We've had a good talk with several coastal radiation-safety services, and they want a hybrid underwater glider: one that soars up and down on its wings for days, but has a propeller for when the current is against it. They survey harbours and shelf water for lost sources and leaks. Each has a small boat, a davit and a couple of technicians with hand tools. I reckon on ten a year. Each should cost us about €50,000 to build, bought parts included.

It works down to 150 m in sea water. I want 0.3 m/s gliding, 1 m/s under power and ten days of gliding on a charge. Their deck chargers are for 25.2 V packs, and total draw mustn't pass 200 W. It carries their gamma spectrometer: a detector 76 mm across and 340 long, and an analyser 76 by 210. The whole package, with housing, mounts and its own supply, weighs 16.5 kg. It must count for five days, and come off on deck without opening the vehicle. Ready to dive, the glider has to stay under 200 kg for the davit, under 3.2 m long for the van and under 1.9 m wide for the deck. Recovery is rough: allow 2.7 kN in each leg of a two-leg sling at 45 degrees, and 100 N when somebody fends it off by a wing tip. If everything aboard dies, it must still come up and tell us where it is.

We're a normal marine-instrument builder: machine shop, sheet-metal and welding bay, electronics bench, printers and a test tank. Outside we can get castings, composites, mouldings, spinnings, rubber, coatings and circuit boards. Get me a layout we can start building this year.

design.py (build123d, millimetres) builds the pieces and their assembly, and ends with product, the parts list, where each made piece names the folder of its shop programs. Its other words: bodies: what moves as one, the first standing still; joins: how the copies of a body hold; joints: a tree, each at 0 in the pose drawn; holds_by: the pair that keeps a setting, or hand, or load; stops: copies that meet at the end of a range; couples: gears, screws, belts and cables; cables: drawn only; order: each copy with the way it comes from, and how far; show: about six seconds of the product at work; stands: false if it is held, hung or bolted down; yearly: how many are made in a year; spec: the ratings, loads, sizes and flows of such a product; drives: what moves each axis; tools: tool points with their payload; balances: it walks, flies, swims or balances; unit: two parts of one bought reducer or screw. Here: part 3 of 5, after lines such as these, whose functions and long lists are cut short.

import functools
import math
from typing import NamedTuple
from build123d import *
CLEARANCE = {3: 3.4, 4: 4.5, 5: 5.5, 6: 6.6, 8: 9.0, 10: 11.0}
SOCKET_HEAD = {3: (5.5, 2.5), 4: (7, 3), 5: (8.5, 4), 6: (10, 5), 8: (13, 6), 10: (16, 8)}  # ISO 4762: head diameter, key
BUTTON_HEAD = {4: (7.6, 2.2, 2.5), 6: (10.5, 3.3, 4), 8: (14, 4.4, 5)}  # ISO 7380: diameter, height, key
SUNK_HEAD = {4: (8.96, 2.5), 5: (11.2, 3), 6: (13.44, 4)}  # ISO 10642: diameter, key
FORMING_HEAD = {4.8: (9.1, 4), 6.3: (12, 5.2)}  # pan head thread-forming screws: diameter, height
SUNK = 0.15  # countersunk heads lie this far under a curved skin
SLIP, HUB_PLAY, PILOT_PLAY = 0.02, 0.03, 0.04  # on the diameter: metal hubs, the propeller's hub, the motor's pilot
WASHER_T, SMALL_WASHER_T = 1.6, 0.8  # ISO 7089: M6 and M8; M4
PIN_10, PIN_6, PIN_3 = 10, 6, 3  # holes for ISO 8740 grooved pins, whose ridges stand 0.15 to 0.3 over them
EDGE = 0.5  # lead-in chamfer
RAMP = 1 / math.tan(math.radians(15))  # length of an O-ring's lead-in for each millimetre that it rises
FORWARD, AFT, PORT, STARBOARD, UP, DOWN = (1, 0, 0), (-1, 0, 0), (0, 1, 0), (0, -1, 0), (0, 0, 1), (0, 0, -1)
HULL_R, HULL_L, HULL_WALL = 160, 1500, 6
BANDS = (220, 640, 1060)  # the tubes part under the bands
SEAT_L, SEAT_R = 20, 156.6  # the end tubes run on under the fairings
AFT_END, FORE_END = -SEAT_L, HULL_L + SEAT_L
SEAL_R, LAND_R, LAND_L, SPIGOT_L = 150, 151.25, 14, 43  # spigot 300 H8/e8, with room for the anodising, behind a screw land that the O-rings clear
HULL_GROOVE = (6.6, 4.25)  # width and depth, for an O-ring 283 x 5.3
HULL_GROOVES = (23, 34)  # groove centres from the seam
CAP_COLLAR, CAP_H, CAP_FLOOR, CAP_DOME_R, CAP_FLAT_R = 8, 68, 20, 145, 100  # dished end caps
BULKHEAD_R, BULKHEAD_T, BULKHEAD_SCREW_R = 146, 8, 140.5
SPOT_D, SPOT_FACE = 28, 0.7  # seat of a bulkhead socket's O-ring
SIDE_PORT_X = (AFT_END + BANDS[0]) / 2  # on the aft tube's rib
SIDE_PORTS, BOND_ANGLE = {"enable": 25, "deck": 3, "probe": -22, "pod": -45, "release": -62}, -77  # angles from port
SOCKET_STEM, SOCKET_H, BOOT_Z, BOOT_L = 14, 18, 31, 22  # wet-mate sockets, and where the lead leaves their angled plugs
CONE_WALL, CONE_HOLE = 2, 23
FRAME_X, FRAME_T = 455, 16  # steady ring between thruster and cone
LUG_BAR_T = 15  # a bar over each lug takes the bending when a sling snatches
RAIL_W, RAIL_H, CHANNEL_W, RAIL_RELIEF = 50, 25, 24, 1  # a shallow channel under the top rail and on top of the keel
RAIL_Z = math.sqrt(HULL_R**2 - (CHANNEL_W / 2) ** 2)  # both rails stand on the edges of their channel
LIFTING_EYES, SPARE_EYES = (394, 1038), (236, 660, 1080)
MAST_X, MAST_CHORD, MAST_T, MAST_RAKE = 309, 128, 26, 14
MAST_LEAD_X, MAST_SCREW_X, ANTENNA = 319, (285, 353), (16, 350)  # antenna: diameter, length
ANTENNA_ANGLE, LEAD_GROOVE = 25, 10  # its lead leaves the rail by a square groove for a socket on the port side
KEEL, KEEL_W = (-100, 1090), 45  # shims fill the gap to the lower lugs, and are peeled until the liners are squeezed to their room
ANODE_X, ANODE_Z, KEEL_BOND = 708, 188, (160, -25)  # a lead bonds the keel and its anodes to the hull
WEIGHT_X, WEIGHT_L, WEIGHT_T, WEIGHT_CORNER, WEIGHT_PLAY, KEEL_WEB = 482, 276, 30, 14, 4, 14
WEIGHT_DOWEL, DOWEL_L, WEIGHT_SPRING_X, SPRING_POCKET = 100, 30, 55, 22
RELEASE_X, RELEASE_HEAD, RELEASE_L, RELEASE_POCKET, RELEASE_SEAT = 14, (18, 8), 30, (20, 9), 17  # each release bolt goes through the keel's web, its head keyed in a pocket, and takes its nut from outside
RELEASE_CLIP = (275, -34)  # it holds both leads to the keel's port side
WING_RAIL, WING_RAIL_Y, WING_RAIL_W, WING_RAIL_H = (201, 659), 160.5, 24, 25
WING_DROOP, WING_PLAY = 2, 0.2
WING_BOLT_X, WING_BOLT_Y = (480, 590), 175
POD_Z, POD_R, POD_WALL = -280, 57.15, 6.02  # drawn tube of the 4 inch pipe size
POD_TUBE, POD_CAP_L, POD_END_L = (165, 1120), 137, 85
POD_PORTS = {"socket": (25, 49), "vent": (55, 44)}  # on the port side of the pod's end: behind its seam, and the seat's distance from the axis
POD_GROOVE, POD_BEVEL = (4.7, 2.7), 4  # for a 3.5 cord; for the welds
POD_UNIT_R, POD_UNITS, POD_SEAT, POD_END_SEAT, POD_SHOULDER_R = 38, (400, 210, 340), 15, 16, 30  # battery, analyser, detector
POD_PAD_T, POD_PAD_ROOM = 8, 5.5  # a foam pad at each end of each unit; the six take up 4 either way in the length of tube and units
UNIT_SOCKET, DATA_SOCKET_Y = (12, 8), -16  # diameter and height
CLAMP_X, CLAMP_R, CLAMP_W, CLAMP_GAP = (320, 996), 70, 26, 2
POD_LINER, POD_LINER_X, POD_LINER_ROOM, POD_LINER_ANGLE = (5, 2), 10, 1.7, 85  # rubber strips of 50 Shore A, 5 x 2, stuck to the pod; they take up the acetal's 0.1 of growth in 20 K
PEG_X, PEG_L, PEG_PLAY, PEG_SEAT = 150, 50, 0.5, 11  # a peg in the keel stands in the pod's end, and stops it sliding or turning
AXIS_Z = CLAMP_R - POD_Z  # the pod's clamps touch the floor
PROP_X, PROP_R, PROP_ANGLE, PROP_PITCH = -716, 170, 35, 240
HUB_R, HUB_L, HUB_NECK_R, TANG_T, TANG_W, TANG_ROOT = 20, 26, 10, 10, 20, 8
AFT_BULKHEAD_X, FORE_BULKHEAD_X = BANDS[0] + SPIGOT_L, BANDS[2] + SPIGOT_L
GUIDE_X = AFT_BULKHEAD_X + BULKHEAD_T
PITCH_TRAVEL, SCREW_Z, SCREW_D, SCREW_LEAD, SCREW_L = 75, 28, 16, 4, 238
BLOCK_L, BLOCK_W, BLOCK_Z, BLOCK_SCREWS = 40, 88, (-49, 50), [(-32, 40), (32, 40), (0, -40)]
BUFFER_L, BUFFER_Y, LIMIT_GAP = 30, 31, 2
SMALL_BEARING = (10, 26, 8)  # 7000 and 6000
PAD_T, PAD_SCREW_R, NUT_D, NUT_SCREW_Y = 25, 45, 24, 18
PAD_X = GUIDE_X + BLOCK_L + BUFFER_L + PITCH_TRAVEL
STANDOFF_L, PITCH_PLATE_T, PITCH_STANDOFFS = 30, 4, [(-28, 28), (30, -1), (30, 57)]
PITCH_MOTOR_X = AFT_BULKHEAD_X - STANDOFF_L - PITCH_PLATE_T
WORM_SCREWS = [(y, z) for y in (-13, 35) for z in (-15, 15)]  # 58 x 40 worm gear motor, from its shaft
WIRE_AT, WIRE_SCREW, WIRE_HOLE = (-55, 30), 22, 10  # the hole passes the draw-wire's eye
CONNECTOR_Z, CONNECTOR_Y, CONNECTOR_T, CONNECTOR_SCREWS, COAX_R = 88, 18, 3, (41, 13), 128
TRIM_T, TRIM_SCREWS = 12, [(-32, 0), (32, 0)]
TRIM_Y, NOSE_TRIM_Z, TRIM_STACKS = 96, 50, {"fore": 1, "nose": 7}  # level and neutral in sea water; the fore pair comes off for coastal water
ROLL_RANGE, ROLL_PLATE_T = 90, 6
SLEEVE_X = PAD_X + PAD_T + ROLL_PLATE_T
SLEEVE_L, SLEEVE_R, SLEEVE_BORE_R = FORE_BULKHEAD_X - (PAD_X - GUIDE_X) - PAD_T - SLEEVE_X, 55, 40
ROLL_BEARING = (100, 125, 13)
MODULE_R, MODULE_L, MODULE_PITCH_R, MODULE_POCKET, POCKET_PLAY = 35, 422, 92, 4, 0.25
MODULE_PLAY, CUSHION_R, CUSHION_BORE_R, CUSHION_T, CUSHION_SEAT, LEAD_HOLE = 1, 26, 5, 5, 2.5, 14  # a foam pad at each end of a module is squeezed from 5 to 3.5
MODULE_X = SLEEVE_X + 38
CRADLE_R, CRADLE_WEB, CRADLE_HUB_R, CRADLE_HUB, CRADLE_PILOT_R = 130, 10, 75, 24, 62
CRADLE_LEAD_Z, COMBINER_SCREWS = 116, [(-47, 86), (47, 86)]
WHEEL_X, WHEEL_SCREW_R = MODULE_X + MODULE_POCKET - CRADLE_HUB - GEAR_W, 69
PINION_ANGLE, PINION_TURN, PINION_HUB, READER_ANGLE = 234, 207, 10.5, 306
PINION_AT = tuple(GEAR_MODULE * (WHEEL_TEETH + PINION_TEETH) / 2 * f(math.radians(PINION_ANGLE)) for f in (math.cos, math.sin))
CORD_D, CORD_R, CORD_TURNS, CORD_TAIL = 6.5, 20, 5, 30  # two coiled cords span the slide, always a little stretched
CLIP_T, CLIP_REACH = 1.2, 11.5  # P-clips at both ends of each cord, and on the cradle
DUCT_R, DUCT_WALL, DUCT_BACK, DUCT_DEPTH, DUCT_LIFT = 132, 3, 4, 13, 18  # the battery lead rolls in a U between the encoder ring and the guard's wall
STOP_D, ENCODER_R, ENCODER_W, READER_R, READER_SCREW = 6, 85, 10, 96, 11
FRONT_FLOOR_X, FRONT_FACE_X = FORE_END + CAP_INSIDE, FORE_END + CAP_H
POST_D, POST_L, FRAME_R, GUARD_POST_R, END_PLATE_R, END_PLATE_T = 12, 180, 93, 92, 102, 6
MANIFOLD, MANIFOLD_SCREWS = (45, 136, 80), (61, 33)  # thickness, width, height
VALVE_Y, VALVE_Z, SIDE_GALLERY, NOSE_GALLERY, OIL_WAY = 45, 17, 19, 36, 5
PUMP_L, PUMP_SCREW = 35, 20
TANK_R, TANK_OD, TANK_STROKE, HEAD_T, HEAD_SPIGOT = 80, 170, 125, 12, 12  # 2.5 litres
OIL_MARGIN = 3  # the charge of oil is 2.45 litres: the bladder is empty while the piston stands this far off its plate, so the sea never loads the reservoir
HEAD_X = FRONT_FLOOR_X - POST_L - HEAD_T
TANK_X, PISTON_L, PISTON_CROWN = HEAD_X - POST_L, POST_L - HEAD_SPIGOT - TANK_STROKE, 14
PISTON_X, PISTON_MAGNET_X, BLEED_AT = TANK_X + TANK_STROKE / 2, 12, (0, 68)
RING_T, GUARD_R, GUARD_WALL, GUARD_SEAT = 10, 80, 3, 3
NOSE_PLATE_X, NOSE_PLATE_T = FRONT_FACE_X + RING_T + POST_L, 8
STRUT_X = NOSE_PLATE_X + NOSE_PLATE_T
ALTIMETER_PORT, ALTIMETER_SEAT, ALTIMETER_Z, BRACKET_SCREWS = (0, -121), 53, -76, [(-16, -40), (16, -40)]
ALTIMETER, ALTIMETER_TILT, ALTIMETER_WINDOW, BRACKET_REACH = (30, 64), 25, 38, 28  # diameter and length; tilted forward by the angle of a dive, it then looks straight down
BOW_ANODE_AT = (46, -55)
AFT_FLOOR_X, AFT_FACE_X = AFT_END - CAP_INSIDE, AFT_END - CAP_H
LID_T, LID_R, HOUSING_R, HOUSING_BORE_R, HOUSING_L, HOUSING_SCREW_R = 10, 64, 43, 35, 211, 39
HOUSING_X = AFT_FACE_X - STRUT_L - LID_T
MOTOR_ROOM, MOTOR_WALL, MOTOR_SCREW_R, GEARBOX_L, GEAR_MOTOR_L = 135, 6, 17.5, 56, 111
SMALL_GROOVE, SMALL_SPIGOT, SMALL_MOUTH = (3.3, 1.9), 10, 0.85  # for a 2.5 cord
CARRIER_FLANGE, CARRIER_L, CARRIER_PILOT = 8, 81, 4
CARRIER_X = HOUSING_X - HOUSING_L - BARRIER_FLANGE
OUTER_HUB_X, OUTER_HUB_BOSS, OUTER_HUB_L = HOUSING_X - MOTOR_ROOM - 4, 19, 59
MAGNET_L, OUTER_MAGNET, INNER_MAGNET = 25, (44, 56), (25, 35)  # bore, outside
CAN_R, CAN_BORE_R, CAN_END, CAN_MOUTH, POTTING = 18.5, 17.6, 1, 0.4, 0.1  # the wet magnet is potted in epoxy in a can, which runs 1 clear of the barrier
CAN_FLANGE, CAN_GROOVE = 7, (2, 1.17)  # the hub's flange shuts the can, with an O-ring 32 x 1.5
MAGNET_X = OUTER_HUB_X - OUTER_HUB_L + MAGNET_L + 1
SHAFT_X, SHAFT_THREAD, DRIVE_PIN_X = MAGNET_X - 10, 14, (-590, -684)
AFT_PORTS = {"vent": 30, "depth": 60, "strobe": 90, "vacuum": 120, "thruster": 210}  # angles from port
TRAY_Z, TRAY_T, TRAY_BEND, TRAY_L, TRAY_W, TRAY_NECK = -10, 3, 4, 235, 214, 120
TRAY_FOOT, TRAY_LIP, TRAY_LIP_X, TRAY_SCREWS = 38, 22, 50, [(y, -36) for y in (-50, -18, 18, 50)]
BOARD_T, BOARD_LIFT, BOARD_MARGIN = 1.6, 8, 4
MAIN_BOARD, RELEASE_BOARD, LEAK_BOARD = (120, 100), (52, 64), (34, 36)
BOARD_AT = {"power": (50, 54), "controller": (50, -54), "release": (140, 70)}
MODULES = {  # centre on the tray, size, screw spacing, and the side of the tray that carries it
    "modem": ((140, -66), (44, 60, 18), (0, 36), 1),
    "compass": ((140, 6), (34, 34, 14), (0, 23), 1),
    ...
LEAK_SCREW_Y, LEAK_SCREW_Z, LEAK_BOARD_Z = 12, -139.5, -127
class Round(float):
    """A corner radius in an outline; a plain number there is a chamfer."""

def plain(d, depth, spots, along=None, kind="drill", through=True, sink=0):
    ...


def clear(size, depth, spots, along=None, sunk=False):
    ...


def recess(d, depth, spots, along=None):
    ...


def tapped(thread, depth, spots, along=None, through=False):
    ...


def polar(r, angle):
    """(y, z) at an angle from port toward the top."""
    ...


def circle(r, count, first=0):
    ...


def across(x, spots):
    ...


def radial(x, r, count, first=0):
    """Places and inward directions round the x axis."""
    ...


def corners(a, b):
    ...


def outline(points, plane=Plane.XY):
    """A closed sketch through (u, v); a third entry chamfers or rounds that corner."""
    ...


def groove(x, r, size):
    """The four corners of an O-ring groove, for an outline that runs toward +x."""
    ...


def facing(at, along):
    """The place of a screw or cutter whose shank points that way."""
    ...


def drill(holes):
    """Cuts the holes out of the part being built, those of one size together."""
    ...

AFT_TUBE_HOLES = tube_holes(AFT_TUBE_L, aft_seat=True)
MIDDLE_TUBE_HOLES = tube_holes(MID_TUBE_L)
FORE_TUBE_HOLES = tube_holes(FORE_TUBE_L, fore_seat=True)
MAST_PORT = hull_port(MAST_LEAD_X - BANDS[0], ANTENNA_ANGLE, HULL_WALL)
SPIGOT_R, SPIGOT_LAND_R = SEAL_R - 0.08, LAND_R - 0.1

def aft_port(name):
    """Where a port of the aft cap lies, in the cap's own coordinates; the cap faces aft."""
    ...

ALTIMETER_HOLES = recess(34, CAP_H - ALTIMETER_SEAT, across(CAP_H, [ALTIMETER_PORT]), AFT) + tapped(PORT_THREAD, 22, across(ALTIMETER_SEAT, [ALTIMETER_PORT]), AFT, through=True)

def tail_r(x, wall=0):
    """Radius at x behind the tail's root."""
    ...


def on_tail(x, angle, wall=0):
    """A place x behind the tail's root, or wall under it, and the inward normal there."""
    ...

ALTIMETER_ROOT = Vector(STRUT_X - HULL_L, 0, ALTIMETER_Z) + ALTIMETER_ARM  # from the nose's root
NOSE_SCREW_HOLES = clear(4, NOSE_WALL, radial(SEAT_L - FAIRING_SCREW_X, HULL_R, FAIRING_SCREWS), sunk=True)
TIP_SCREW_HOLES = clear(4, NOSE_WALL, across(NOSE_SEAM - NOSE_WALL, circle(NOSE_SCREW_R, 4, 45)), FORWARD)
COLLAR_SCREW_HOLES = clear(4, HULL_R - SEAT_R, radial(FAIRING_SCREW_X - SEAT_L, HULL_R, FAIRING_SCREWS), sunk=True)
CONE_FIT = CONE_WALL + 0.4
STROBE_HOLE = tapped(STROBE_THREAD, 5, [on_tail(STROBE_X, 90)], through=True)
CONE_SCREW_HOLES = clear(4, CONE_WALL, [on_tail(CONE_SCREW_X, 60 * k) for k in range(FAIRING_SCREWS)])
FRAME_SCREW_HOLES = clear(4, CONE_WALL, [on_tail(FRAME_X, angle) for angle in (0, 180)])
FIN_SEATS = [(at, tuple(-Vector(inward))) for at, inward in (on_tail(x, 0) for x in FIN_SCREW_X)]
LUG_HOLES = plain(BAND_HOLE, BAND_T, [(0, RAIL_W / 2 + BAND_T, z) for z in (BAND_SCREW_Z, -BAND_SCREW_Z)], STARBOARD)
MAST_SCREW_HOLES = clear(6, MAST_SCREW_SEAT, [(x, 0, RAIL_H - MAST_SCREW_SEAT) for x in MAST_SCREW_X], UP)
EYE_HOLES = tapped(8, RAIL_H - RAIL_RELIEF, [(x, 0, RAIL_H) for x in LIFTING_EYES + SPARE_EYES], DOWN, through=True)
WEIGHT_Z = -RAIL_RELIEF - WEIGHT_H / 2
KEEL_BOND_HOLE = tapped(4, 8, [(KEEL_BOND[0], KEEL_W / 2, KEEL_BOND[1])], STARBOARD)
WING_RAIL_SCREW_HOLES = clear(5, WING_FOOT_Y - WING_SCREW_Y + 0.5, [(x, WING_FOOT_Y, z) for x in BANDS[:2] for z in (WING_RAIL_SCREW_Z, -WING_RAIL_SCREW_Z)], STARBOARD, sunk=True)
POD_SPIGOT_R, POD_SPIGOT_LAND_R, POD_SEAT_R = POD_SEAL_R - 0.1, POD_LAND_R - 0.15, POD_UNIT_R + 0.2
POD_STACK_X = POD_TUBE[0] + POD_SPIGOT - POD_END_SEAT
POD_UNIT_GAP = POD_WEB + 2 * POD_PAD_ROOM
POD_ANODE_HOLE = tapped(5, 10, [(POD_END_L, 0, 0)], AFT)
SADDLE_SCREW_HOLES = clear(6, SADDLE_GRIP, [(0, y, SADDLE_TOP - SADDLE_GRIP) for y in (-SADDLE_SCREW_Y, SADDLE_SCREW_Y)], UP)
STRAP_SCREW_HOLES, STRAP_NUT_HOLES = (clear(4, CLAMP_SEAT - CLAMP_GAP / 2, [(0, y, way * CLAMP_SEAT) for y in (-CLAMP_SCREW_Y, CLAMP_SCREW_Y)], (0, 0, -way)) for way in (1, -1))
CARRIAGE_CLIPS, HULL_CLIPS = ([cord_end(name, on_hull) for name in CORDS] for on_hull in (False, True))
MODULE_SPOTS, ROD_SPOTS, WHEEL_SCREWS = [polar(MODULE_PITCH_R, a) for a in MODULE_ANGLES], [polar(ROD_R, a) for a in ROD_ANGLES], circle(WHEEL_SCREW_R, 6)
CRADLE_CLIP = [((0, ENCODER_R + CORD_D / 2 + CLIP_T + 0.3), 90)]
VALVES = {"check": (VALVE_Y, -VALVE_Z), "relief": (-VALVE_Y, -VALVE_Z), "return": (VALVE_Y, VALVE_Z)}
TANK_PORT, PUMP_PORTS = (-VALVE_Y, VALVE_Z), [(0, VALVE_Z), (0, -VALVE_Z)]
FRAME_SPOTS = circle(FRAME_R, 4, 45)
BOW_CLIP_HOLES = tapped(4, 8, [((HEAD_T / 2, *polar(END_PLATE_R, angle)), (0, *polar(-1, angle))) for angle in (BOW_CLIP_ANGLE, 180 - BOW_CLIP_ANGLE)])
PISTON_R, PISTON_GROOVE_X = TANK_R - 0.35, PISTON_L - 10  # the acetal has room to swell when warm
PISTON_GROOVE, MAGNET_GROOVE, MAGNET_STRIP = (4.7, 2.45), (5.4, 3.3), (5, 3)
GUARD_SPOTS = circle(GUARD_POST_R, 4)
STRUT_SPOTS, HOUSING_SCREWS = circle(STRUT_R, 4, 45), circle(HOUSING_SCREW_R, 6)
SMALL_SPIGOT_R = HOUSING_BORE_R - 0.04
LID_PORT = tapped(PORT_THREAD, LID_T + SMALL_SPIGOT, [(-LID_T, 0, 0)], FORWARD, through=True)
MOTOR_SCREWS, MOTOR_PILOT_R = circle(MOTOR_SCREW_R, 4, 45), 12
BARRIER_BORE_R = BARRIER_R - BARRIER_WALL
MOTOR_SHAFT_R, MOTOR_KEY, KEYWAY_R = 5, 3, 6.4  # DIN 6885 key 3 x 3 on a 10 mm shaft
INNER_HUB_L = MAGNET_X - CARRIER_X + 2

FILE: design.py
INNER_HUB_PIN = plain(3, 15, [(MAGNET_X - DRIVE_PIN_X[0], 0, 7.5)], DOWN, "ream")


INNER_HUB_REAMED, INNER_HUB_DRILLED = MAGNET_X - SHAFT_X - 2, MAGNET_X - SHAFT_X - 4  # the bore is blind, so no water reaches the magnet along the shaft
CAN_L, CAN_SEAL_R, CAN_SEAL_X = MAGNET_L + CAN_FLANGE, CAN_BORE_R - 0.03, MAGNET_L + CAN_FLANGE / 2 - EDGE


def make_inner_magnet_hub(holes=INNER_HUB_PIN):
    seat, bore, core = INNER_MAGNET[0] / 2 - 0.04, (SMALL_BEARING[0] + SLIP) / 2, SMALL_BEARING[0] / 2 - 0.1
    outside = [(0, 0), (0, seat, EDGE), (MAGNET_L, seat), (MAGNET_L, CAN_SEAL_R), *groove(CAN_SEAL_X, CAN_SEAL_R, CAN_GROOVE), (CAN_L, CAN_SEAL_R, EDGE), (CAN_L, 7.5), (INNER_HUB_L, 7.5, 0.3)]
    inside = [(INNER_HUB_L, bore, 0.3), (INNER_HUB_REAMED, bore), (INNER_HUB_REAMED, core), (INNER_HUB_DRILLED, core), (INNER_HUB_DRILLED - core / math.tan(math.radians(59)), 0)]
    with BuildPart() as hub:
        revolve(outline(outside + inside), Axis.X)
        drill(holes)
    return hub.part


def make_magnet_can():
    end = -POTTING - CAN_END
    with BuildPart() as can:
        revolve(outline([(end, 0), (end, CAN_R, EDGE), (CAN_L, CAN_R), (CAN_L, CAN_BORE_R + CAN_MOUTH), (CAN_L - RAMP * CAN_MOUTH, CAN_BORE_R), (-POTTING, CAN_BORE_R), (-POTTING, 0)]), Axis.X)
    return can.part


CARRIER_SCREW_HOLES = clear(4, CARRIER_FLANGE, across(CARRIER_FLANGE, HOUSING_SCREWS), AFT)
FRONT_BEARING_X, REAR_BEARING_X = 2, CARRIER_L - SMALL_BEARING[2]
CARRIER_HOLES = CARRIER_SCREW_HOLES + plain(6, 6, radial(CARRIER_L / 2, 17, 2, 90))  # the bearings run in water


def make_bearing_carrier(holes=CARRIER_HOLES):
    seat, pilot, shoulder = SMALL_BEARING[1] / 2, BARRIER_BORE_R - 0.03, FRONT_BEARING_X + SMALL_BEARING[2]
    outside = [(-CARRIER_PILOT, pilot, EDGE), (0, pilot), (0, HOUSING_R), (CARRIER_FLANGE, HOUSING_R, EDGE), (CARRIER_FLANGE, 17, Round(3)), (CARRIER_L, 17, 1)]
    inside = [(CARRIER_L, seat, EDGE), (REAR_BEARING_X, seat), (REAR_BEARING_X, seat - 2), (shoulder, seat - 2), (shoulder, seat), (-CARRIER_PILOT, seat, EDGE)]
    with BuildPart() as carrier:
        revolve(outline(outside + inside), Axis.X)
        drill(holes)
    return carrier.part


SHAFT_BODY = SHAFT_X - PROP_X + HUB_L / 2 - 4  # the thread's relief lies inside the hub
SHAFT_L = SHAFT_BODY + 4 + SHAFT_THREAD - 1
SHAFT_SHOULDERS = [SHAFT_X - CARRIER_X + x for x in (FRONT_BEARING_X + SMALL_BEARING[2], REAR_BEARING_X)]
SHAFT_HOLES = plain(PIN_3, SMALL_BEARING[0], [(SHAFT_X - x, 0, SMALL_BEARING[0] / 2) for x in DRIVE_PIN_X], DOWN, "ream")


def make_propeller_shaft(holes=SHAFT_HOLES):
    r, (first, last) = SMALL_BEARING[0] / 2, SHAFT_SHOULDERS
    thread = [(SHAFT_BODY, r, 0.3), (SHAFT_BODY, 3.1), (SHAFT_BODY + 3, 3.1), (SHAFT_BODY + 3, 4), (SHAFT_L, 4, 0.8), (SHAFT_L, 0)]
    with BuildPart() as shaft:
        revolve(outline([(0, 0), (0, r, EDGE), (first, r), (first, r + 2), (last, r + 2), (last, r), *thread]), Axis.X)
        drill(holes)
    return shaft.part


TAIL_FRAME_HOLES = plain(22, FRAME_T, across(-FRAME_T / 2, circle(70, 6, 30)), FORWARD) + tapped(4, 12, [(Vector(at) + Vector(FRAME_X, 0, 0), inward) for at, inward in (on_tail(FRAME_X, angle, CONE_FIT) for angle in (0, 180))])


def make_tail_frame(holes=TAIL_FRAME_HOLES):
    half, bore = FRAME_T / 2, HOUSING_R + 0.25
    with BuildPart() as frame:
        revolve(outline([(-half, bore, EDGE), (-half, tail_r(FRAME_X + half, CONE_FIT)), (half, tail_r(FRAME_X - half, CONE_FIT)), (half, bore, 2)]), Axis.X)
        drill(holes)
    return frame.part


# ================================================================ electronics
def board_screws(size):
    return corners(size[0] / 2 - BOARD_MARGIN, size[1] / 2 - BOARD_MARGIN)


BOARD_SIZES = {"power": MAIN_BOARD, "controller": MAIN_BOARD, "release": RELEASE_BOARD}
BOARD_SPOTS = [(BOARD_AT[name][0] + x, BOARD_AT[name][1] + y) for name in BOARD_AT for x, y in board_screws(BOARD_SIZES[name])]
MODULE_SCREWS = [(x + way * dx, y + way * dy, side) for (x, y), _, (dx, dy), side in MODULES.values() for way in (-1, 1)]
TRAY_SCREW_HOLES = clear(5, TRAY_T, across(TRAY_T, [(y, z - TRAY_Z) for y, z in TRAY_SCREWS]), AFT)
TRAY_THREADS = tapped(3, TRAY_T, [(x - AFT_FLOOR_X, y, 0) for x, y, *_ in BOARD_SPOTS + MODULE_SCREWS], DOWN, through=True)
TRAY_TURN = TRAY_BEND + TRAY_T
TRAY_PLAN = [(TRAY_TURN, TRAY_NECK / 2), (TRAY_TURN + 6, TRAY_NECK / 2), (TRAY_LIP_X - 6, TRAY_W / 2 - 4), (TRAY_LIP_X, TRAY_W / 2 - 4), (TRAY_LIP_X, TRAY_W / 2), (TRAY_L, TRAY_W / 2)]
TRAY_WINDOWS, TRAY_WINDOW = [(28, -40), (28, 40)], (18, 36)  # cable ways to the underside


def make_tray():
    """x = 0 lies on the aft cap, z = 0 is the deck's top."""
    with BuildPart() as tray:
        extrude(outline(TRAY_PLAN + [(x, -y) for x, y in TRAY_PLAN[::-1]]), TRAY_T, dir=DOWN)
        foot = [(TRAY_TURN + 1, 0), (0, 0, Round(TRAY_TURN)), (0, -TRAY_FOOT), (TRAY_T, -TRAY_FOOT), (TRAY_T, -TRAY_T, Round(TRAY_BEND)), (TRAY_TURN + 1, -TRAY_T)]
        extrude(outline(foot, Plane.XZ), TRAY_NECK / 2, both=True)
        for side in (1, -1):
            lip = [(side * (TRAY_W / 2 + TRAY_TURN - y), -TRAY_LIP if z == -TRAY_FOOT else z, *rest) for y, z, *rest in foot]
            extrude(outline(lip, Plane.YZ.offset(TRAY_LIP_X)), TRAY_L - TRAY_LIP_X, dir=FORWARD)
        with BuildSketch():
            with Locations(*TRAY_WINDOWS):
                SlotOverall(TRAY_WINDOW[1], TRAY_WINDOW[0], rotation=90)
        extrude(amount=-TRAY_T, mode=Mode.SUBTRACT)
        drill(TRAY_SCREW_HOLES + TRAY_THREADS)
    return tray.part


LEAK_SCREWS = [(x, LEAK_SCREW_Z - LEAK_BOARD_Z) for x in (-LEAK_SCREW_Y, LEAK_SCREW_Y)]


def board(size, screws):
    with BuildPart() as bare:
        with BuildSketch():
            Rectangle(*size)
            with Locations(*screws):
                Circle(1.6, mode=Mode.SUBTRACT)
        extrude(amount=BOARD_T)
    return bare.part


def make_power_board():
    return board(MAIN_BOARD, board_screws(MAIN_BOARD))


def make_controller_board():
    return board(MAIN_BOARD, board_screws(MAIN_BOARD))


def make_release_board():
    return board(RELEASE_BOARD, board_screws(RELEASE_BOARD))


def make_leak_board():
    return board(LEAK_BOARD, LEAK_SCREWS)


# ================================================================ bought parts, modelled to their outside sizes
def stack(*steps, bore=0, key=None):
    """Round steps (diameter, from, to) along z; a fourth entry makes it a hexagon across those flats. key: (size, top, depth) of a hexagon socket."""
    with BuildPart() as part:
        for d, z0, z1, *hexagon in steps:
            with BuildSketch(Plane.XY.offset(z0)):
                RegularPolygon(d / 2, 6, major_radius=False) if hexagon else Circle(d / 2)
            extrude(amount=z1 - z0)
        if bore:
            Cylinder(bore / 2, 2000, mode=Mode.SUBTRACT)
        if key:
            with BuildSketch(Plane.XY.offset(key[1])):
                RegularPolygon(key[0] / 2, 6, major_radius=False)
            extrude(amount=-key[2], mode=Mode.SUBTRACT)
    return part.part


def spun(points, key=None):
    """A part revolved about z from (r, z), with a hexagon socket (size, top, depth)."""
    with BuildPart() as part:
        revolve(outline(points, Plane.XZ), Axis.Z)
        if key:
            with BuildSketch(Plane.XY.offset(key[1])):
                RegularPolygon(key[0] / 2, 6, major_radius=False)
            extrude(amount=-key[2], mode=Mode.SUBTRACT)
    return part.part


STRETCHED = {  # about 3 % on the floors of their grooves
    "ORING 283x5.3": 2 * (SPIGOT_R - HULL_GROOVE[1]), "ORING 95x3.5": 2 * (POD_SPIGOT_R - POD_GROOVE[1]),
    "ORING 150x3.5": 2 * (PISTON_R - PISTON_GROOVE[1]), "ORING 64x2.5": 2 * (SMALL_SPIGOT_R - SMALL_GROOVE[1]), "ORING 32x1.5": 2 * (CAN_SEAL_R - CAN_GROOVE[1]),
}


@functools.cache
def standard(name):
    """A standard part from its name, such as ISO4762 M4x12."""
    family, size = name.split()
    d, length = ([float(v) for v in size.lstrip("M").split("x")] + [0])[:2]
    r, tip = d / 2, [(d / 2, -length, 0.1 * d), (0, -length)]
    if family == "ISO4762":
        head, key = SOCKET_HEAD[d]
        return spun([(0, d), (head / 2, d, 0.08 * d), (head / 2, 0), (r, 0), *tip], (key, d, 0.55 * d))
    if family == "ISO7380":
        head, high, key = BUTTON_HEAD[d]
        return spun([(0, high), (0.62 * key, high), (0.42 * head, 0.58 * high), (head / 2, 0.15 * high), (head / 2, 0), (r, 0), *tip], (key, high, 0.6 * high))
    if family == "ISO10642":
        head, key = SUNK_HEAD[d]
        return spun([(0, 0), (head / 2, 0), (r, r - head / 2), *tip], (key, 0, 0.44 * d))
    if family == "ISO4026":
        return spun([(0, 0), (r, 0), *tip], (r, 0, 0.39 * length))
    if family == "ROD":
        return spun([(0, 0), (r, 0), *tip])
    if family == "TAPPING":
        head, high = FORMING_HEAD[d]
        return spun([(0, high), (0.33 * head, high), (head / 2, 0.52 * high), (head / 2, 0), (r, 0), (r, 0.8 * d - length), (0.1 * d, -length), (0, -length)], (0.6 * d, high, 0.6 * high))
    if family == "ISO8740":
        return spun([(0, 0), (r, 0, 0.1 * d), (r, length, 0.1 * d), (0, length)])
    if family == "ORING":
        return Solid.make_torus((STRETCHED.get(name, d) + length) / 2, length / 2)
    return {
        "ISO7089 M8": lambda: stack((16, 0, 1.6), bore=8.4),
        "ISO7093 M4": lambda: stack((12, 0, 1), bore=4.3),
        "ISO4035 M8x1": lambda: stack((13, 0, 4, "hex"), bore=8),
        "ISO4035 M12x1": lambda: stack((18, 0, 6, "hex"), bore=12),
        "ISO4035 M16x1.5": lambda: stack((24, 0, 8, "hex"), bore=16),
        "ISO7040 M6": lambda: stack((10, 0, 5.2, "hex"), (9.2, 5.2, 7), bore=6),
        "ISO4035 M10x0.75": lambda: stack((16, 0, 0.6), (16, 0.6, 5, "hex"), bore=10),
        "ISO7040 M8": lambda: stack((13, 0, 6.8, "hex"), (12, 6.8, 9.2), bore=8),
        "ISO7089 M6": lambda: stack((12, 0, 1.6), bore=6.4),
        "ISO7089 M4": lambda: stack((9, 0, SMALL_WASHER_T), bore=4.3),
        "ISO10511 M4": lambda: stack((7, 0, 3.2, "hex"), (6.4, 3.2, 5), bore=4),
    }[name]()


def eye_bolt(d, length, collar, outer, inner):
    """DIN 580; the ring lies in the xz plane."""
    with BuildPart() as bolt:
        revolve(outline([(0, 0.75 * d), (collar / 2 - 3, 0.75 * d), (collar / 2, 0.3 * d), (collar / 2, 0), (d / 2, 0), (d / 2, -length, 0.1 * d), (0, -length)], Plane.XZ), Axis.Z)
        with Locations((0, 0, outer / 2 + 0.2)):
            Torus((outer + inner) / 4, (outer - inner) / 4, rotation=(90, 0, 0))
    return bolt.part


def bearing_rings(d, outside, width):
    """Inner and outer ring; the outer carries the balls and shields."""
    land = d / 2 + 0.16 * (outside - d)
    lip = outside / 2 - 0.16 * (outside - d)
    inner = spun([(d / 2, 0, 0.3), (land, 0), (land, width), (d / 2, width, 0.3)])
    outer = spun([(land + 0.3, 0.7), (lip, 0.7), (lip, 0), (outside / 2, 0, 0.3), (outside / 2, width, 0.3), (lip, width), (lip, width - 0.7), (land + 0.3, width - 0.7)])
    return inner, outer


def make_worm_motor():
    """58 x 40 worm gearbox with its motor; x = 0 is the mounting face, the motor lies toward +y."""
    with BuildPart() as case:
        extrude(outline([(y, z, Round(3)) for y, z in [(-18, -20), (40, -20), (40, 20), (-18, 20)]], Plane.YZ), 33, dir=AFT)
        add(Rot(0, 90, 0) * stack((13, 0, 1)))
        add(Pos(-16.5, 0, 0) * Rot(-90, 0, 0) * stack((31.5, 40, 92), (12.6, 92, 94.4)))
        with Locations((-16.5, 96, 10.4), (-16.5, 96, -10.4)):
            Box(2.8, 8, 0.5)
        drill(plain(8.1, 34, [(1, 0, 0)], AFT) + recess(4, 6, across(0, WORM_SCREWS), AFT))
    return case.part


def make_worm_shaft():
    with BuildPart() as shaft:
        revolve(outline([(-33, 0), (-33, 4, 0.4), (15, 4, 0.4), (15, 0)]), Axis.X)
        with Locations((3, 3, 0)):
            Box(12, 2, 8, align=(Align.MIN, Align.MIN, Align.CENTER), mode=Mode.SUBTRACT)
    return shaft.part

JOURNAL_L, DRIVE_END_L, COUPLING_L, COUPLING_SET = 24, 12.5, 25, (5, 20)


def make_lead_screw():
    """x = 0 is the shoulder that bears on the bearings."""
    end = -JOURNAL_L - DRIVE_END_L
    with BuildPart() as screw:
        revolve(outline([(end, 0), (end, 4, 0.4), (-JOURNAL_L, 4), (-JOURNAL_L, 5), (0, 5), (0, SCREW_D / 2, EDGE), (SCREW_L, SCREW_D / 2, 2), (SCREW_L, 0)]), Axis.X)
        with Locations((end, 3, 0)):
            Box(DRIVE_END_L - 1, 2, 8, align=(Align.MIN, Align.MIN, Align.CENTER), mode=Mode.SUBTRACT)
    return screw.part


NUT_FLANGE = 10
NUT_HOLES = clear(5, NUT_FLANGE, across(-NUT_FLANGE, [(-NUT_SCREW_Y, 0), (NUT_SCREW_Y, 0)]), FORWARD)


def make_lead_nut():
    with BuildPart() as nut:
        with BuildSketch(Plane.YZ):
            SlotOverall(48, 26)
        extrude(amount=-NUT_FLANGE)
        revolve(outline([(0, 0), (0, NUT_D / 2), (PAD_T - 1, NUT_D / 2, EDGE), (PAD_T - 1, 0)]), Axis.X)
        drill(NUT_HOLES + plain(SCREW_D + 0.2, NUT_FLANGE + PAD_T, [(-NUT_FLANGE, 0, 0)], FORWARD))
    return nut.part


def make_coupling():
    with BuildPart() as coupling:
        revolve(outline([(0, 4.01), (0, 10, EDGE), *groove(COUPLING_L / 2, 10, (4, 0.5)), (COUPLING_L, 10, EDGE), (COUPLING_L, 4.01)]), Axis.X)
        drill(plain(4, 7, [(x, 10, 0) for x in COUPLING_SET], STARBOARD))
    return coupling.part


EAR_T = 3


def eared_box(size, ears, screw):
    """A housed module that stands on z = 0, screwed down by two ears."""
    with BuildPart() as box:
        with BuildSketch():
            SlotCenterPoint((0, 0), ears, 11)
        extrude(amount=EAR_T)
        with BuildSketch():
            RectangleRounded(size[0], size[1], 3)
        extrude(amount=size[2])
        chamfer(box.faces().sort_by(Axis.Z)[-1].edges(), 1)
        drill(clear(screw, EAR_T, [(way * ears[0], way * ears[1], EAR_T) for way in (-1, 1)], DOWN))
    return box.part


def make_encoder_reader():
    """x = 0 lies on the motor plate; it looks at the ring along -y."""
    with BuildPart() as reader:
        face = ENCODER_R + 0.6
        extrude(outline([(y, z, Round(2)) for y, z in [(face, -15), (face + 20, -15), (face + 20, 15), (face, 15)]], Plane.YZ), MODULE_X + MODULE_POCKET - CRADLE_WEB - SLEEVE_X - 1, dir=FORWARD)
        drill(recess(4, 8, [(0, READER_R, z) for z in (-READER_SCREW, READER_SCREW)], FORWARD))
    return reader.part


PUMP_HOLES = clear(4, PUMP_L, across(-PUMP_L, corners(PUMP_SCREW, PUMP_SCREW)), FORWARD)
PUMP_MOTOR_L = 75


def make_pump_case():
    """Gear pump with its motor; x = 0 lies on the manifold, the two ports meet at the gears."""
    with BuildPart() as pump:
        extrude(outline([(y, z, Round(4)) for y, z in corners(26, 26)], Plane.YZ), PUMP_L, dir=AFT)
        revolve(outline([(-PUMP_L, 0), (-PUMP_L, 22.5), (-PUMP_L - PUMP_MOTOR_L, 22.5, 2), (-PUMP_L - PUMP_MOTOR_L, 0)]), Axis.X)
        drill(PUMP_HOLES + recess(OIL_WAY, 12, across(0, PUMP_PORTS), AFT) + recess(OIL_WAY, 2 * VALVE_Z - 1, [(-9, 0, VALVE_Z - 1)], DOWN))
        drill(recess(8.1, PUMP_L + PUMP_MOTOR_L - 14, [(-PUMP_L - PUMP_MOTOR_L, 0, 0)], FORWARD))
    return pump.part


def cartridge(*head):
    """A screw-in valve: hexagon, thread, neck at the side port, sealing nose."""
    return stack((19, 0, 8, "hex"), (16, -12, 0), (9, -25, -12), (10.95, -32, -25), *head)


def penetrator():
    return stack((22, 0, 10, "hex"), (13, 10, 22), (16, -16, 0), bore=7)


def wet_socket():
    """Its O-ring seals on z = 0; the stem with the wire tails stands in the dry."""
    return stack((22, 0, 6, "hex"), (16, 6, SOCKET_H), (16, -SOCKET_STEM, 0))


def blind_plug():
    return spun([(0, 30), (10.5, 30, Round(3)), (10.5, 8), (8, 8), (8, SOCKET_H), (0, SOCKET_H)])


def angled_plug():
    """A moulded plug with a locking sleeve; its lead leaves toward +x."""
    with BuildPart() as plug:
        add(spun([(0, BOOT_Z + 8), (7.5, BOOT_Z + 8, Round(3)), (7.5, 24), (10.5, 24, 1), (10.5, 8), (8, 8), (8, SOCKET_H), (0, SOCKET_H)]))
        with BuildSketch(Plane.YZ):
            with Locations((0, BOOT_Z)):
                Circle(4.5)
        extrude(amount=BOOT_L)
    return plug.part


def vent_valve():
    return stack((22, 0, 8, "hex"), (18, 8, 16), (16, -SOCKET_STEM, 0))


def make_water_probe():
    """The sea flows along x through its ring."""
    with BuildPart() as probe:
        add(stack((22, 0, 10, "hex"), (12, 10, 42), (16, -SOCKET_STEM, 0)))
        with BuildSketch(Plane.YZ):
            with Locations((0, 54)):
                Circle(16)
                Circle(6, mode=Mode.SUBTRACT)
        extrude(amount=12, both=True)
    return probe.part


def make_release_bolt():
    """z = 0 is under its head; the potted lead leaves toward +y."""
    d, high = RELEASE_HEAD
    with BuildPart() as bolt:
        with BuildSketch():
            with Locations((0, d / 4)):
                SlotCenterToCenter(d / 2, d, rotation=90)
        extrude(amount=high)
        add(spun([(0, 0), (4, 0), (4, -RELEASE_L, 0.8), (0, -RELEASE_L)]))
    return bolt.part


LUG_T, LUG_L = 0.8, 16


def make_cable_lug():
    """The barrel points along +x."""
    with BuildPart() as lug:
        with BuildSketch():
            Circle(4)
            Rectangle(LUG_L, 4, align=(Align.MIN, Align.CENTER))
            Circle(2.15, mode=Mode.SUBTRACT)
        extrude(amount=LUG_T)
        with BuildSketch(Plane.YZ.offset(LUG_L)):
            with Locations((0, 2.4)):
                Circle(1.9)
        extrude(amount=-8)
    return lug.part


def cable_gland():
    return stack((16, -8, 0), (19, 0, 5.5, "hex"), (16, 5.5, 6.5), (19, 6.5, 15, "hex"), (17, 15, 23), bore=10)


def make_cable_clip():
    """The cable runs along y; the legs lie on z = 0."""
    with BuildPart() as clip:
        with BuildSketch(Plane.XZ):
            Rectangle(CLIP_REACH + 5, 2 * CLIP_T, align=(Align.MIN, Align.MIN))
            with Locations((0, CORD_D / 2 + CLIP_T)):
                Circle(CORD_D / 2 + CLIP_T)
                Circle(CORD_D / 2, mode=Mode.SUBTRACT)
        extrude(amount=5, both=True)
        drill(plain(4.4, 2 * CLIP_T, [(CLIP_REACH, 0, 0)], UP))
    return clip.part


def make_tray_grommet():
    """z = 0 is the deck's top."""
    width, length = TRAY_WINDOW
    with BuildPart() as grommet:
        for more, low, high, mode in ((5, 0, 2, Mode.ADD), (0, -TRAY_T, 0, Mode.ADD), (5, -TRAY_T - 2, -TRAY_T, Mode.ADD), (-3, -TRAY_T - 2, 2, Mode.SUBTRACT)):
            with BuildSketch(Plane.XY.offset(low)):
                SlotOverall(length + more, width + more, rotation=90)
            extrude(amount=high - low, mode=mode)
    return grommet.part


def make_thruster_motor():
    """x = 0 is the gearbox's face; the shaft points to +x."""
    with BuildPart() as motor:
        revolve(outline([(2, 0), (2, MOTOR_PILOT_R, 0.3), (0, MOTOR_PILOT_R), (0, 21), (-GEARBOX_L, 21), (-GEARBOX_L, 20), (-GEAR_MOTOR_L, 20, 1), (-GEAR_MOTOR_L, 0)]), Axis.X)
        drill(recess(4, 8, across(0, MOTOR_SCREWS), AFT) + recess(12.1, 22, [(2, 0, 0)], AFT))
    return motor.part


def make_thruster_motor_shaft():
    end = 4 + OUTER_HUB_BOSS - 0.5
    with BuildPart() as shaft:
        revolve(outline([(-19.9, 0), (-19.9, 6), (4, 6), (4, MOTOR_SHAFT_R), (end, MOTOR_SHAFT_R, 0.3), (end, 0)]), Axis.X)
        with Locations((6, 0, 0)):
            Box(14, MOTOR_SHAFT_R + 1.2, MOTOR_KEY - 0.02, align=(Align.MIN, Align.MIN, Align.CENTER))
        drill(recess(4, 10, [(end, 0, 0)], AFT))
    return shaft.part


def make_reed_switch():
    """It clips round a frame post, which runs along x; the contact faces -y."""
    with BuildPart() as switch:
        with BuildSketch(Plane.YZ):
            Circle(POST_D / 2 + 1.5)
            with Locations((-2, 9)):
                Rectangle(11, 8)
            Circle(POST_D / 2, mode=Mode.SUBTRACT)
        extrude(amount=12, both=True)
    return switch.part


def pod_unit(length, aft=(), fore=()):
    """aft, fore: where the sockets stand on each end, toward port."""
    d, high = UNIT_SOCKET
    with BuildPart() as unit:
        add(spun([(0, 0), (POD_UNIT_R, 0, 1), (POD_UNIT_R, length, 1), (0, length)]))
        with Locations(*[(0, y, -high / 2) for y in aft], *[(0, y, length + high / 2) for y in fore]):
            Cylinder(d / 2, high)
    return unit.part


def make_plug_screw():
    return spun([(0, 0), (4, 0), (4, -8, 0.6), (0, -8)], (4, 0, 4))


def hex_standoff(d, flats, length, stud):
    return stack((flats, 0, length, "hex"), (d, -stud, 0)) - stack((d, length - 2 * d, length))


def make_socket():
    """M16 circular connector; z = 0 is the panel's back, the key lies at +y."""
    return stack((16, -7.5, 11.5), (19, -2.5, 0)) - stack((13.2, 1, 11.5)) - Pos(0, 6.6, 6.5) * Box(2.2, 1.2, 11)


def make_plug():
    return stack((12.9, 1, 11.5), (19, 11.5, 15), (17, 15, 31), (11, 31, 40)) + stack((19, 5.5, 11.5), bore=16) + Pos(0, 6.25, 6.5) * Box(1.8, 0.9, 10)


def make_battery_module():
    return spun([(0, MODULE_PLAY), (MODULE_R, MODULE_PLAY, EDGE), (MODULE_R, MODULE_L - MODULE_PLAY, EDGE), (0, MODULE_L - MODULE_PLAY)])


STROBE_STEM, STROBE_PLUG_END = 11, 38


def make_strobe():
    return spun([(0, 25), (21, 25, Round(16)), (21, 0), (6, 0), (6, -STROBE_STEM), (0, -STROBE_STEM)])


def make_antenna():
    return spun([(0, 0), (ANTENNA[0] / 2, 0, 1), (ANTENNA[0] / 2, ANTENNA[1], Round(3)), (0, ANTENNA[1])])


def anode(d, height):
    return spun([(CLEARANCE[5] / 2, 0), (d / 2, 0), (d / 2, height, Round(3)), (CLEARANCE[5] / 2, height)])


# ================================================================ where the pieces stand
def station(x=0, y=0, z=0):
    """A place in the vehicle, its height measured from the hull's axis."""
    return Pos(x, y, AXIS_Z + z)


def heads(frames, holes, lift=0):
    """The places of the screws that go into those holes of a piece, for each of its copies."""
    return [frame * facing(h.at, h.along) * Pos(0, 0, lift) for frame in (frames if isinstance(frames, list) else [frames]) for h in holes]


def threads(holes):
    return [h for h in holes if h.tap]


def hull_seat(x, angle, way=FORWARD, r=HULL_R - SPOT_FACE):
    """A place on the hull's skin; a lead leaves it that way."""
    return station() * Location(Plane((x, *polar(r, angle)), x_dir=way, z_dir=(0, *polar(1, angle))))


def clips_on(frame, x, clips, face):
    return [frame * Location(Plane((x, *spot), x_dir=(0, *polar(1, foot)), z_dir=face)) for spot, foot in clips]


ABOUT_FACE, ALONG = Rot(0, 0, 180), Rot(0, 90, 0)  # ALONG lays a part's z along +x
HULL, NOSE = station(), station(HULL_L)
TUBES = [station(x) for x in (AFT_END, *BANDS)]
RINGS = TUBES[1:]
FRONT_CAP, AFT_CAP = station(FORE_END), station(AFT_END) * ABOUT_FACE
FINS = [HULL, HULL * Rot(180, 0, 0)]
WINGS = [HULL * Rot(-WING_DROOP, 0, 0), HULL * Rot(180 + WING_DROOP, 0, 0)]
HALF_BANDS = [station(x) * turn for x in BANDS for turn in (Rot(0, 0, 0), ABOUT_FACE)]
LUG_BARS = [half * turn for half in HALF_BANDS for turn in (Rot(0, 0, 0), Rot(0, 180, 0))]  # on the upper and the lower lug of each half
RAIL, KEEL_AT, MAST = station(z=RAIL_Z), station(z=-RAIL_Z), station(MAST_X, 0, RAIL_Z + RAIL_H)
WEIGHTS = [KEEL_AT * Pos(WEIGHT_X, 0, WEIGHT_Z) * turn * Pos(0, KEEL_WEB / 2, 0) for turn in (Rot(0, 0, 0), ABOUT_FACE)]
POD, POD_CAP = (station(x, 0, POD_Z) for x in POD_TUBE)
POD_MOUTHS = [POD, POD_CAP * ABOUT_FACE]
POD_END, CLAMPS = POD * ABOUT_FACE, [station(x, 0, POD_Z) for x in CLAMP_X]
POD_UNIT_X = [POD_STACK_X + POD_PAD_ROOM + sum(POD_UNITS[:k]) + k * POD_UNIT_GAP for k in range(3)]
POD_PADS = [station(x, 0, POD_Z) * ALONG for start, length in zip(POD_UNIT_X, POD_UNITS) for x in (start - POD_PAD_ROOM, start + length + POD_PAD_ROOM - POD_PAD_T)]
POD_LINERS = [clamp * Pos(x, 0, 0) * Rot(turn, 0, 0) for turn in (90, -90) for clamp in CLAMPS for x in (-POD_LINER_X, POD_LINER_X)]

AFT_BULKHEAD, FORE_BULKHEAD = station(AFT_BULKHEAD_X), station(FORE_BULKHEAD_X)
BLOCKS = [station(GUIDE_X), FORE_BULKHEAD * ABOUT_FACE]
CONNECTORS = [frame * Pos(BULKHEAD_T, 0, CONNECTOR_Z) for frame in (AFT_BULKHEAD, FORE_BULKHEAD)]
POWER_SOCKETS, SIGNAL_SOCKETS = ([frame * Pos(0, side * y, 0) * ALONG for frame, side in zip(CONNECTORS, (-1, 1))] for y in (CONNECTOR_Y, -CONNECTOR_Y))
PITCH_PLATE, PITCH_MOTOR = station(PITCH_MOTOR_X), station(PITCH_MOTOR_X, 0, SCREW_Z)
COUPLING = PITCH_MOTOR * Pos(PITCH_PLATE_T + 1.5, 0, 0)
SCREW_BEARINGS = [station(GUIDE_X + k * SMALL_BEARING[2], 0, SCREW_Z) * ALONG for k in range(2)]
LEAD_SCREW, LEAD_NUT = station(GUIDE_X + 2 * SMALL_BEARING[2], 0, SCREW_Z), station(PAD_X, 0, SCREW_Z)
LIMIT_L, LIMIT_FACE = 45, BLOCK_L + BUFFER_L - 5 - LIMIT_GAP
PITCH_SENSOR = AFT_BULKHEAD * Pos(0, *WIRE_AT) * Location(Plane((0, 0, 0), x_dir=PORT, z_dir=AFT))
PADS = [station(PAD_X), station(SLEEVE_X + SLEEVE_L + PAD_T) * ABOUT_FACE]
ROLL_PLATE, ROLL_MOTOR = station(PAD_X + PAD_T), station(PAD_X + PAD_T, *PINION_AT)
PINION = station(WHEEL_X, *PINION_AT) * Rot(PINION_TURN, 0, 0)
ROLL_BEARINGS = [station(x) * ALONG for x in (MODULE_X - ROLL_BEARING[2], MODULE_X + MODULE_L)]
CRADLE_PLATES = [station(MODULE_X + MODULE_POCKET) * ABOUT_FACE, station(MODULE_X + MODULE_L - MODULE_POCKET)]
WHEEL = station(WHEEL_X)
COMBINER = CRADLE_PLATES[1] * Location(Plane((0, 0, COMBINER_SCREWS[1][1]), x_dir=PORT, z_dir=AFT))
COMBINER_SIZE, WIRE_SENSOR_SIZE = (80, 44, 30), (30, 32, 40)
TRIM_FRAMES = {"fore": [FORE_BULKHEAD * Pos(BULKHEAD_T, 0, 0) * Rot(turn, 0, 0) * Pos(0, TRIM_Y, 0) for turn in (0, 180)], "nose": [station(STRUT_X, 0, NOSE_TRIM_Z) * Rot(90, 0, 0)]}
TRIM_WEIGHTS = [frame * Pos(k * TRIM_T, 0, 0) for end in TRIM_FRAMES for k in range(TRIM_STACKS[end]) for frame in TRIM_FRAMES[end]]

MANIFOLD_X = FRONT_FLOOR_X - MANIFOLD[0]
MANIFOLD_AT = station(MANIFOLD_X)
VALVE_AT = {name: MANIFOLD_AT * facing((0, *spot), FORWARD) for name, spot in (VALVES | {"filter": TANK_PORT}).items()}
HEAD, TANK_PLATE, PISTON = station(HEAD_X), station(TANK_X - END_PLATE_T), station(PISTON_X)
POSTS = [station(x, *spot) for x in (HEAD_X + HEAD_T, TANK_X) for spot in FRAME_SPOTS] + [station(FRONT_FACE_X + RING_T, *spot) for spot in GUARD_SPOTS]
REED_X = [PISTON_X + PISTON_MAGNET_X + x for x in (OIL_MARGIN - TANK_STROKE / 2, TANK_STROKE / 2)]
MAGNET_SEAT_R = PISTON_R - MAGNET_GROOVE[1]
TANK_SENSOR = TANK_PLATE * Location(Plane((0, 0, 0), x_dir=PORT, z_dir=AFT))
BLADDER, NOSE_PLATE, BRACKET = station(FRONT_FACE_X), station(NOSE_PLATE_X), station(STRUT_X, 0, ALTIMETER_Z)
ALTIMETER_AT = NOSE * Pos(ALTIMETER_ROOT) * Rot(0, -ALTIMETER_TILT, 0)
FILTER_L, OIL_TUBE_X = 60, HEAD_X + HEAD_T + 2

THRUSTER, BARRIER, CARRIER = (station(x) * ABOUT_FACE for x in (HOUSING_X, HOUSING_X - HOUSING_L, CARRIER_X))
THRUSTER_MOTOR, OUTER_HUB, MAGNETS, SHAFT = (station(x) * ABOUT_FACE for x in (HOUSING_X - MOTOR_ROOM, OUTER_HUB_X, MAGNET_X, SHAFT_X))
SHAFT_BEARINGS = [CARRIER * Pos(x, 0, 0) * ALONG for x in (FRONT_BEARING_X, REAR_BEARING_X)]
PROPELLER = station(PROP_X) * Rot(PROP_ANGLE, 0, 0)
SHAFT, INNER_HUB = (frame * Rot(-PROP_ANGLE, 0, 0) for frame in (SHAFT, MAGNETS))
CAP_PORT = {name: AFT_CAP * facing(aft_port(name), AFT) for name in AFT_PORTS}
PENETRATORS = [CAP_PORT["thruster"]] + heads(THRUSTER, LID_PORT) + heads(FRONT_CAP, threads(ALTIMETER_HOLES))
SIDE_PORT = {name: hull_seat(SIDE_PORT_X, angle) for name, angle in SIDE_PORTS.items()}
ANTENNA_PORT = hull_seat(MAST_LEAD_X, ANTENNA_ANGLE, (0, *polar(1, ANTENNA_ANGLE + 90)))
POD_PORT = {name: POD * Location(Plane((-x, seat, 0), x_dir=UP, z_dir=PORT)) for name, (x, seat) in POD_PORTS.items()}
POD_SOCKETS = [SIDE_PORT["pod"], POD_PORT["socket"]]
LUGS = [hull_seat(SIDE_PORT_X, BOND_ANGLE, r=HULL_R), KEEL_AT * Location(Plane(KEEL_BOND_HOLE[0].at, x_dir=AFT, z_dir=PORT))]
RELEASE_BOLTS = [weight * Location(Plane((RELEASE_X, RELEASE_POCKET[1] - KEEL_WEB, 0), x_dir=AFT, z_dir=STARBOARD)) for weight in WEIGHTS]
RELEASE_NUTS = [weight * facing((RELEASE_X, WEIGHT_T - RELEASE_SEAT, 0), STARBOARD) for weight in WEIGHTS]

TRAY = station(AFT_FLOOR_X, 0, TRAY_Z)
BOARDS = {name: station(*spot, TRAY_Z + BOARD_LIFT) for name, spot in BOARD_AT.items()}
LEAK_BOARDS = [cap * Location(Plane((-SPIGOT_L - BOARD_LIFT, 0, LEAK_BOARD_Z), x_dir=STARBOARD, z_dir=AFT)) for cap in (AFT_CAP, FRONT_CAP)]
BOARD_POSTS = [station(*spot, TRAY_Z) for spot in BOARD_SPOTS] + [frame * Pos(*spot, -BOARD_LIFT) for frame in LEAK_BOARDS for spot in LEAK_SCREWS]
MODULE_AT = {name: station(*spot, TRAY_Z) * (Pos() if side > 0 else Pos(0, 0, -TRAY_T) * Rot(180, 0, 0)) for name, (spot, _, _, side) in MODULES.items()}
KEEL_ANODES = [station(ANODE_X, side * KEEL_W / 2, -ANODE_Z) * Rot(-90 * side, 0, 0) for side in (1, -1)]
CAP_ANODE, BOW_ANODE, ANODE_T = AFT_CAP * facing((CAP_H, 0, 0), AFT), NOSE_PLATE * facing((NOSE_PLATE_T, *BOW_ANODE_AT), AFT), 8
POD_ANODE = heads(POD_END, POD_ANODE_HOLE)[0]  # the pod hangs in rubber and acetal, so it has an anode of its own
ANODES = [*KEEL_ANODES, CAP_ANODE, BOW_ANODE, POD_ANODE]  # threads, countersinks and the anodes' seats are kept bare, so the screws join the wet metal of hull and pod to them
ON_CURVE = 0.05  # a flat head inside a curved shell touches it at its rim
NUT_UNDER = {"mast": 5.78, "strobe": 4.43}  # how far under the outer face a nut meets the curved inner one
BOW_CLIPS = [HEAD * Location(Plane(h.at, x_dir=Vector(h.along).cross(Vector(way)), z_dir=-Vector(h.along))) * Pos(-CLIP_REACH, 0, 0) for h, way in zip(BOW_CLIP_HOLES, (FORWARD, AFT))]
KEEL_CLIP = KEEL_AT * Location(Plane((RELEASE_CLIP[0], KEEL_W / 2, RELEASE_CLIP[1]), x_dir=UP, z_dir=PORT))
CLIPS = clips_on(ROLL_PLATE, 0, CARRIAGE_CLIPS, AFT) + clips_on(AFT_BULKHEAD, BULKHEAD_T, HULL_CLIPS, FORWARD) + clips_on(CRADLE_PLATES[0], CRADLE_WEB, CRADLE_CLIP, FORWARD) + BOW_CLIPS + [KEEL_CLIP]
LEAD_GUARD = ROLL_PLATE * Pos(ROLL_PLATE_T + DUCT_LIFT, 0, 0)
MODULE_PADS = [frame * Pos(MODULE_POCKET + CUSHION_SEAT - CUSHION_T, *spot) * ALONG for frame in CRADLE_PLATES for spot in MODULE_SPOTS]


def nut_under(frame, holes, name):
    return [at * Pos(0, 0, -NUT_UNDER[name]) * Rot(180, 0, 0) for at in heads(frame, holes)]


def ear_heads(frame, ears):
    return [frame * Pos(way * ears[0], way * ears[1], EAR_T) for way in (-1, 1)]


def trim_heads(end):
    return [frame * facing((TRIM_STACKS[end] * TRIM_T, 0, z), AFT) for frame in TRIM_FRAMES[end] for z, _ in TRIM_SCREWS]


def tray_module(name):
    return eared_box(*MODULES[name][1:3], 3)


def studs(x, spots, way=1):
    return [station(x, *spot) * Rot(0, 90 * way, 0) for spot in spots]


CAP_SCREW_HOLES = [[h for h in holes if h.sink and abs(math.hypot(*h.at[1:]) - SEAT_R) < 0.1] for holes in (AFT_TUBE_HOLES, FORE_TUBE_HOLES)]
HULL_SCREW_HOLES = [[h for h in holes if h.sink and h not in sum(CAP_SCREW_HOLES, [])] for holes in (AFT_TUBE_HOLES, MIDDLE_TUBE_HOLES, MIDDLE_TUBE_HOLES, FORE_TUBE_HOLES)]
FASTENERS = {  # name: the standard part, and the place of each copy
    "Hull screw": ("ISO10642 M5x16", [at for tube, holes in zip(TUBES, HULL_SCREW_HOLES) for at in heads(tube, holes, -SUNK)]),
    "Cap screw": ("ISO10642 M5x12", heads(TUBES[0], CAP_SCREW_HOLES[0], -SUNK) + heads(TUBES[3], CAP_SCREW_HOLES[1], -SUNK)),
    "Hull O-ring": ("ORING 283x5.3", [ring * Pos(way * x, 0, 0) * ALONG for ring in RINGS for way in (-1, 1) for x in HULL_GROOVES] + [cap * Pos(-x, 0, 0) * ALONG for cap in (AFT_CAP, FRONT_CAP) for x in HULL_GROOVES]),
    "Fairing screw": ("ISO10642 M4x8", heads(NOSE, NOSE_SCREW_HOLES, -SUNK) + heads(HULL, COLLAR_SCREW_HOLES, -SUNK)),
    "Tip screw": ("ISO4762 M4x16", heads(NOSE, TIP_SCREW_HOLES)),
    "Cone screw": ("ISO7380 M4x8", heads(HULL, CONE_SCREW_HOLES)),
    "Frame screw": ("ISO7380 M4x12", heads(HULL, FRAME_SCREW_HOLES)),
    "Strobe nut": ("ISO4035 M12x1", nut_under(HULL, STROBE_HOLE, "strobe")),
    "Penetrator nut": ("ISO4035 M16x1.5", nut_under(TUBES[1], threads(MAST_PORT), "mast")),
    "Fin screw": ("TAPPING 4.8x25", [fin * facing(*seat) * Pos(0, 0, CONE_WALL + ON_CURVE) for fin in FINS for seat in FIN_SEATS]),
    "Band screw": ("ISO4762 M10x35", heads(HALF_BANDS, LUG_HOLES, LUG_BAR_T)),  # A4-70
    "Blanking screw": ("ISO7380 M8x16", heads(RAIL, EYE_HOLES[len(LIFTING_EYES):])),
    "Mast screw": ("TAPPING 6.3x50", heads(RAIL, MAST_SCREW_HOLES)),
    "Wing rail screw": ("ISO10642 M5x12", heads(WINGS, WING_RAIL_SCREW_HOLES, -SUNK)),
    "Wing bolt": ("ISO7380 M6x35", [wing * facing((x, WING_BOLT_Y, top * WING_RAIL_H / 2), (0, 0, -top)) for wing, top in zip(WINGS, (1, -1)) for x in WING_BOLT_X]),
    "Wing nut": ("ISO7040 M6", [wing * facing((x, WING_BOLT_Y, -top * WING_RAIL_H / 2), (0, 0, top)) for wing, top in zip(WINGS, (1, -1)) for x in WING_BOLT_X]),
    "Weight dowel": (f"ISO8740 6x{DOWEL_L}", [KEEL_AT * facing((WEIGHT_X + x, -DOWEL_L / 2, WEIGHT_Z), STARBOARD) for x in (-WEIGHT_DOWEL, WEIGHT_DOWEL)]),
    "Release washer": ("ISO7089 M8", RELEASE_NUTS),
    "Release nut": ("ISO7040 M8", [at * Pos(0, 0, WASHER_T) for at in RELEASE_NUTS]),
    "Bonding screw": ("ISO7380 M4x6", [at * Pos(0, 0, LUG_T) for at in LUGS]),
    "Anode screw": ("ISO4762 M5x16", [at * Pos(0, 0, ANODE_T) for at in ANODES]),
    "Saddle washer": ("ISO7089 M6", heads(CLAMPS, SADDLE_SCREW_HOLES)),
    "Saddle screw": ("ISO4762 M6x20", heads(CLAMPS[0], SADDLE_SCREW_HOLES, WASHER_T)),
    "Hanger screw": ("ISO4762 M6x40", heads(CLAMPS[1], SADDLE_SCREW_HOLES, WASHER_T)),
    "Strap washer": ("ISO7089 M4", heads(CLAMPS, STRAP_SCREW_HOLES) + heads(CLAMPS, STRAP_NUT_HOLES)),
    "Strap screw": ("ISO4762 M4x30", heads(CLAMPS, STRAP_SCREW_HOLES, SMALL_WASHER_T)),
    "Strap nut": ("ISO10511 M4", heads(CLAMPS, STRAP_NUT_HOLES, SMALL_WASHER_T)),
    "Pod peg": (f"ISO8740 10x{PEG_L}", [station(PEG_X, 0, POD_Z + POD_R - PEG_SEAT + 1)]),
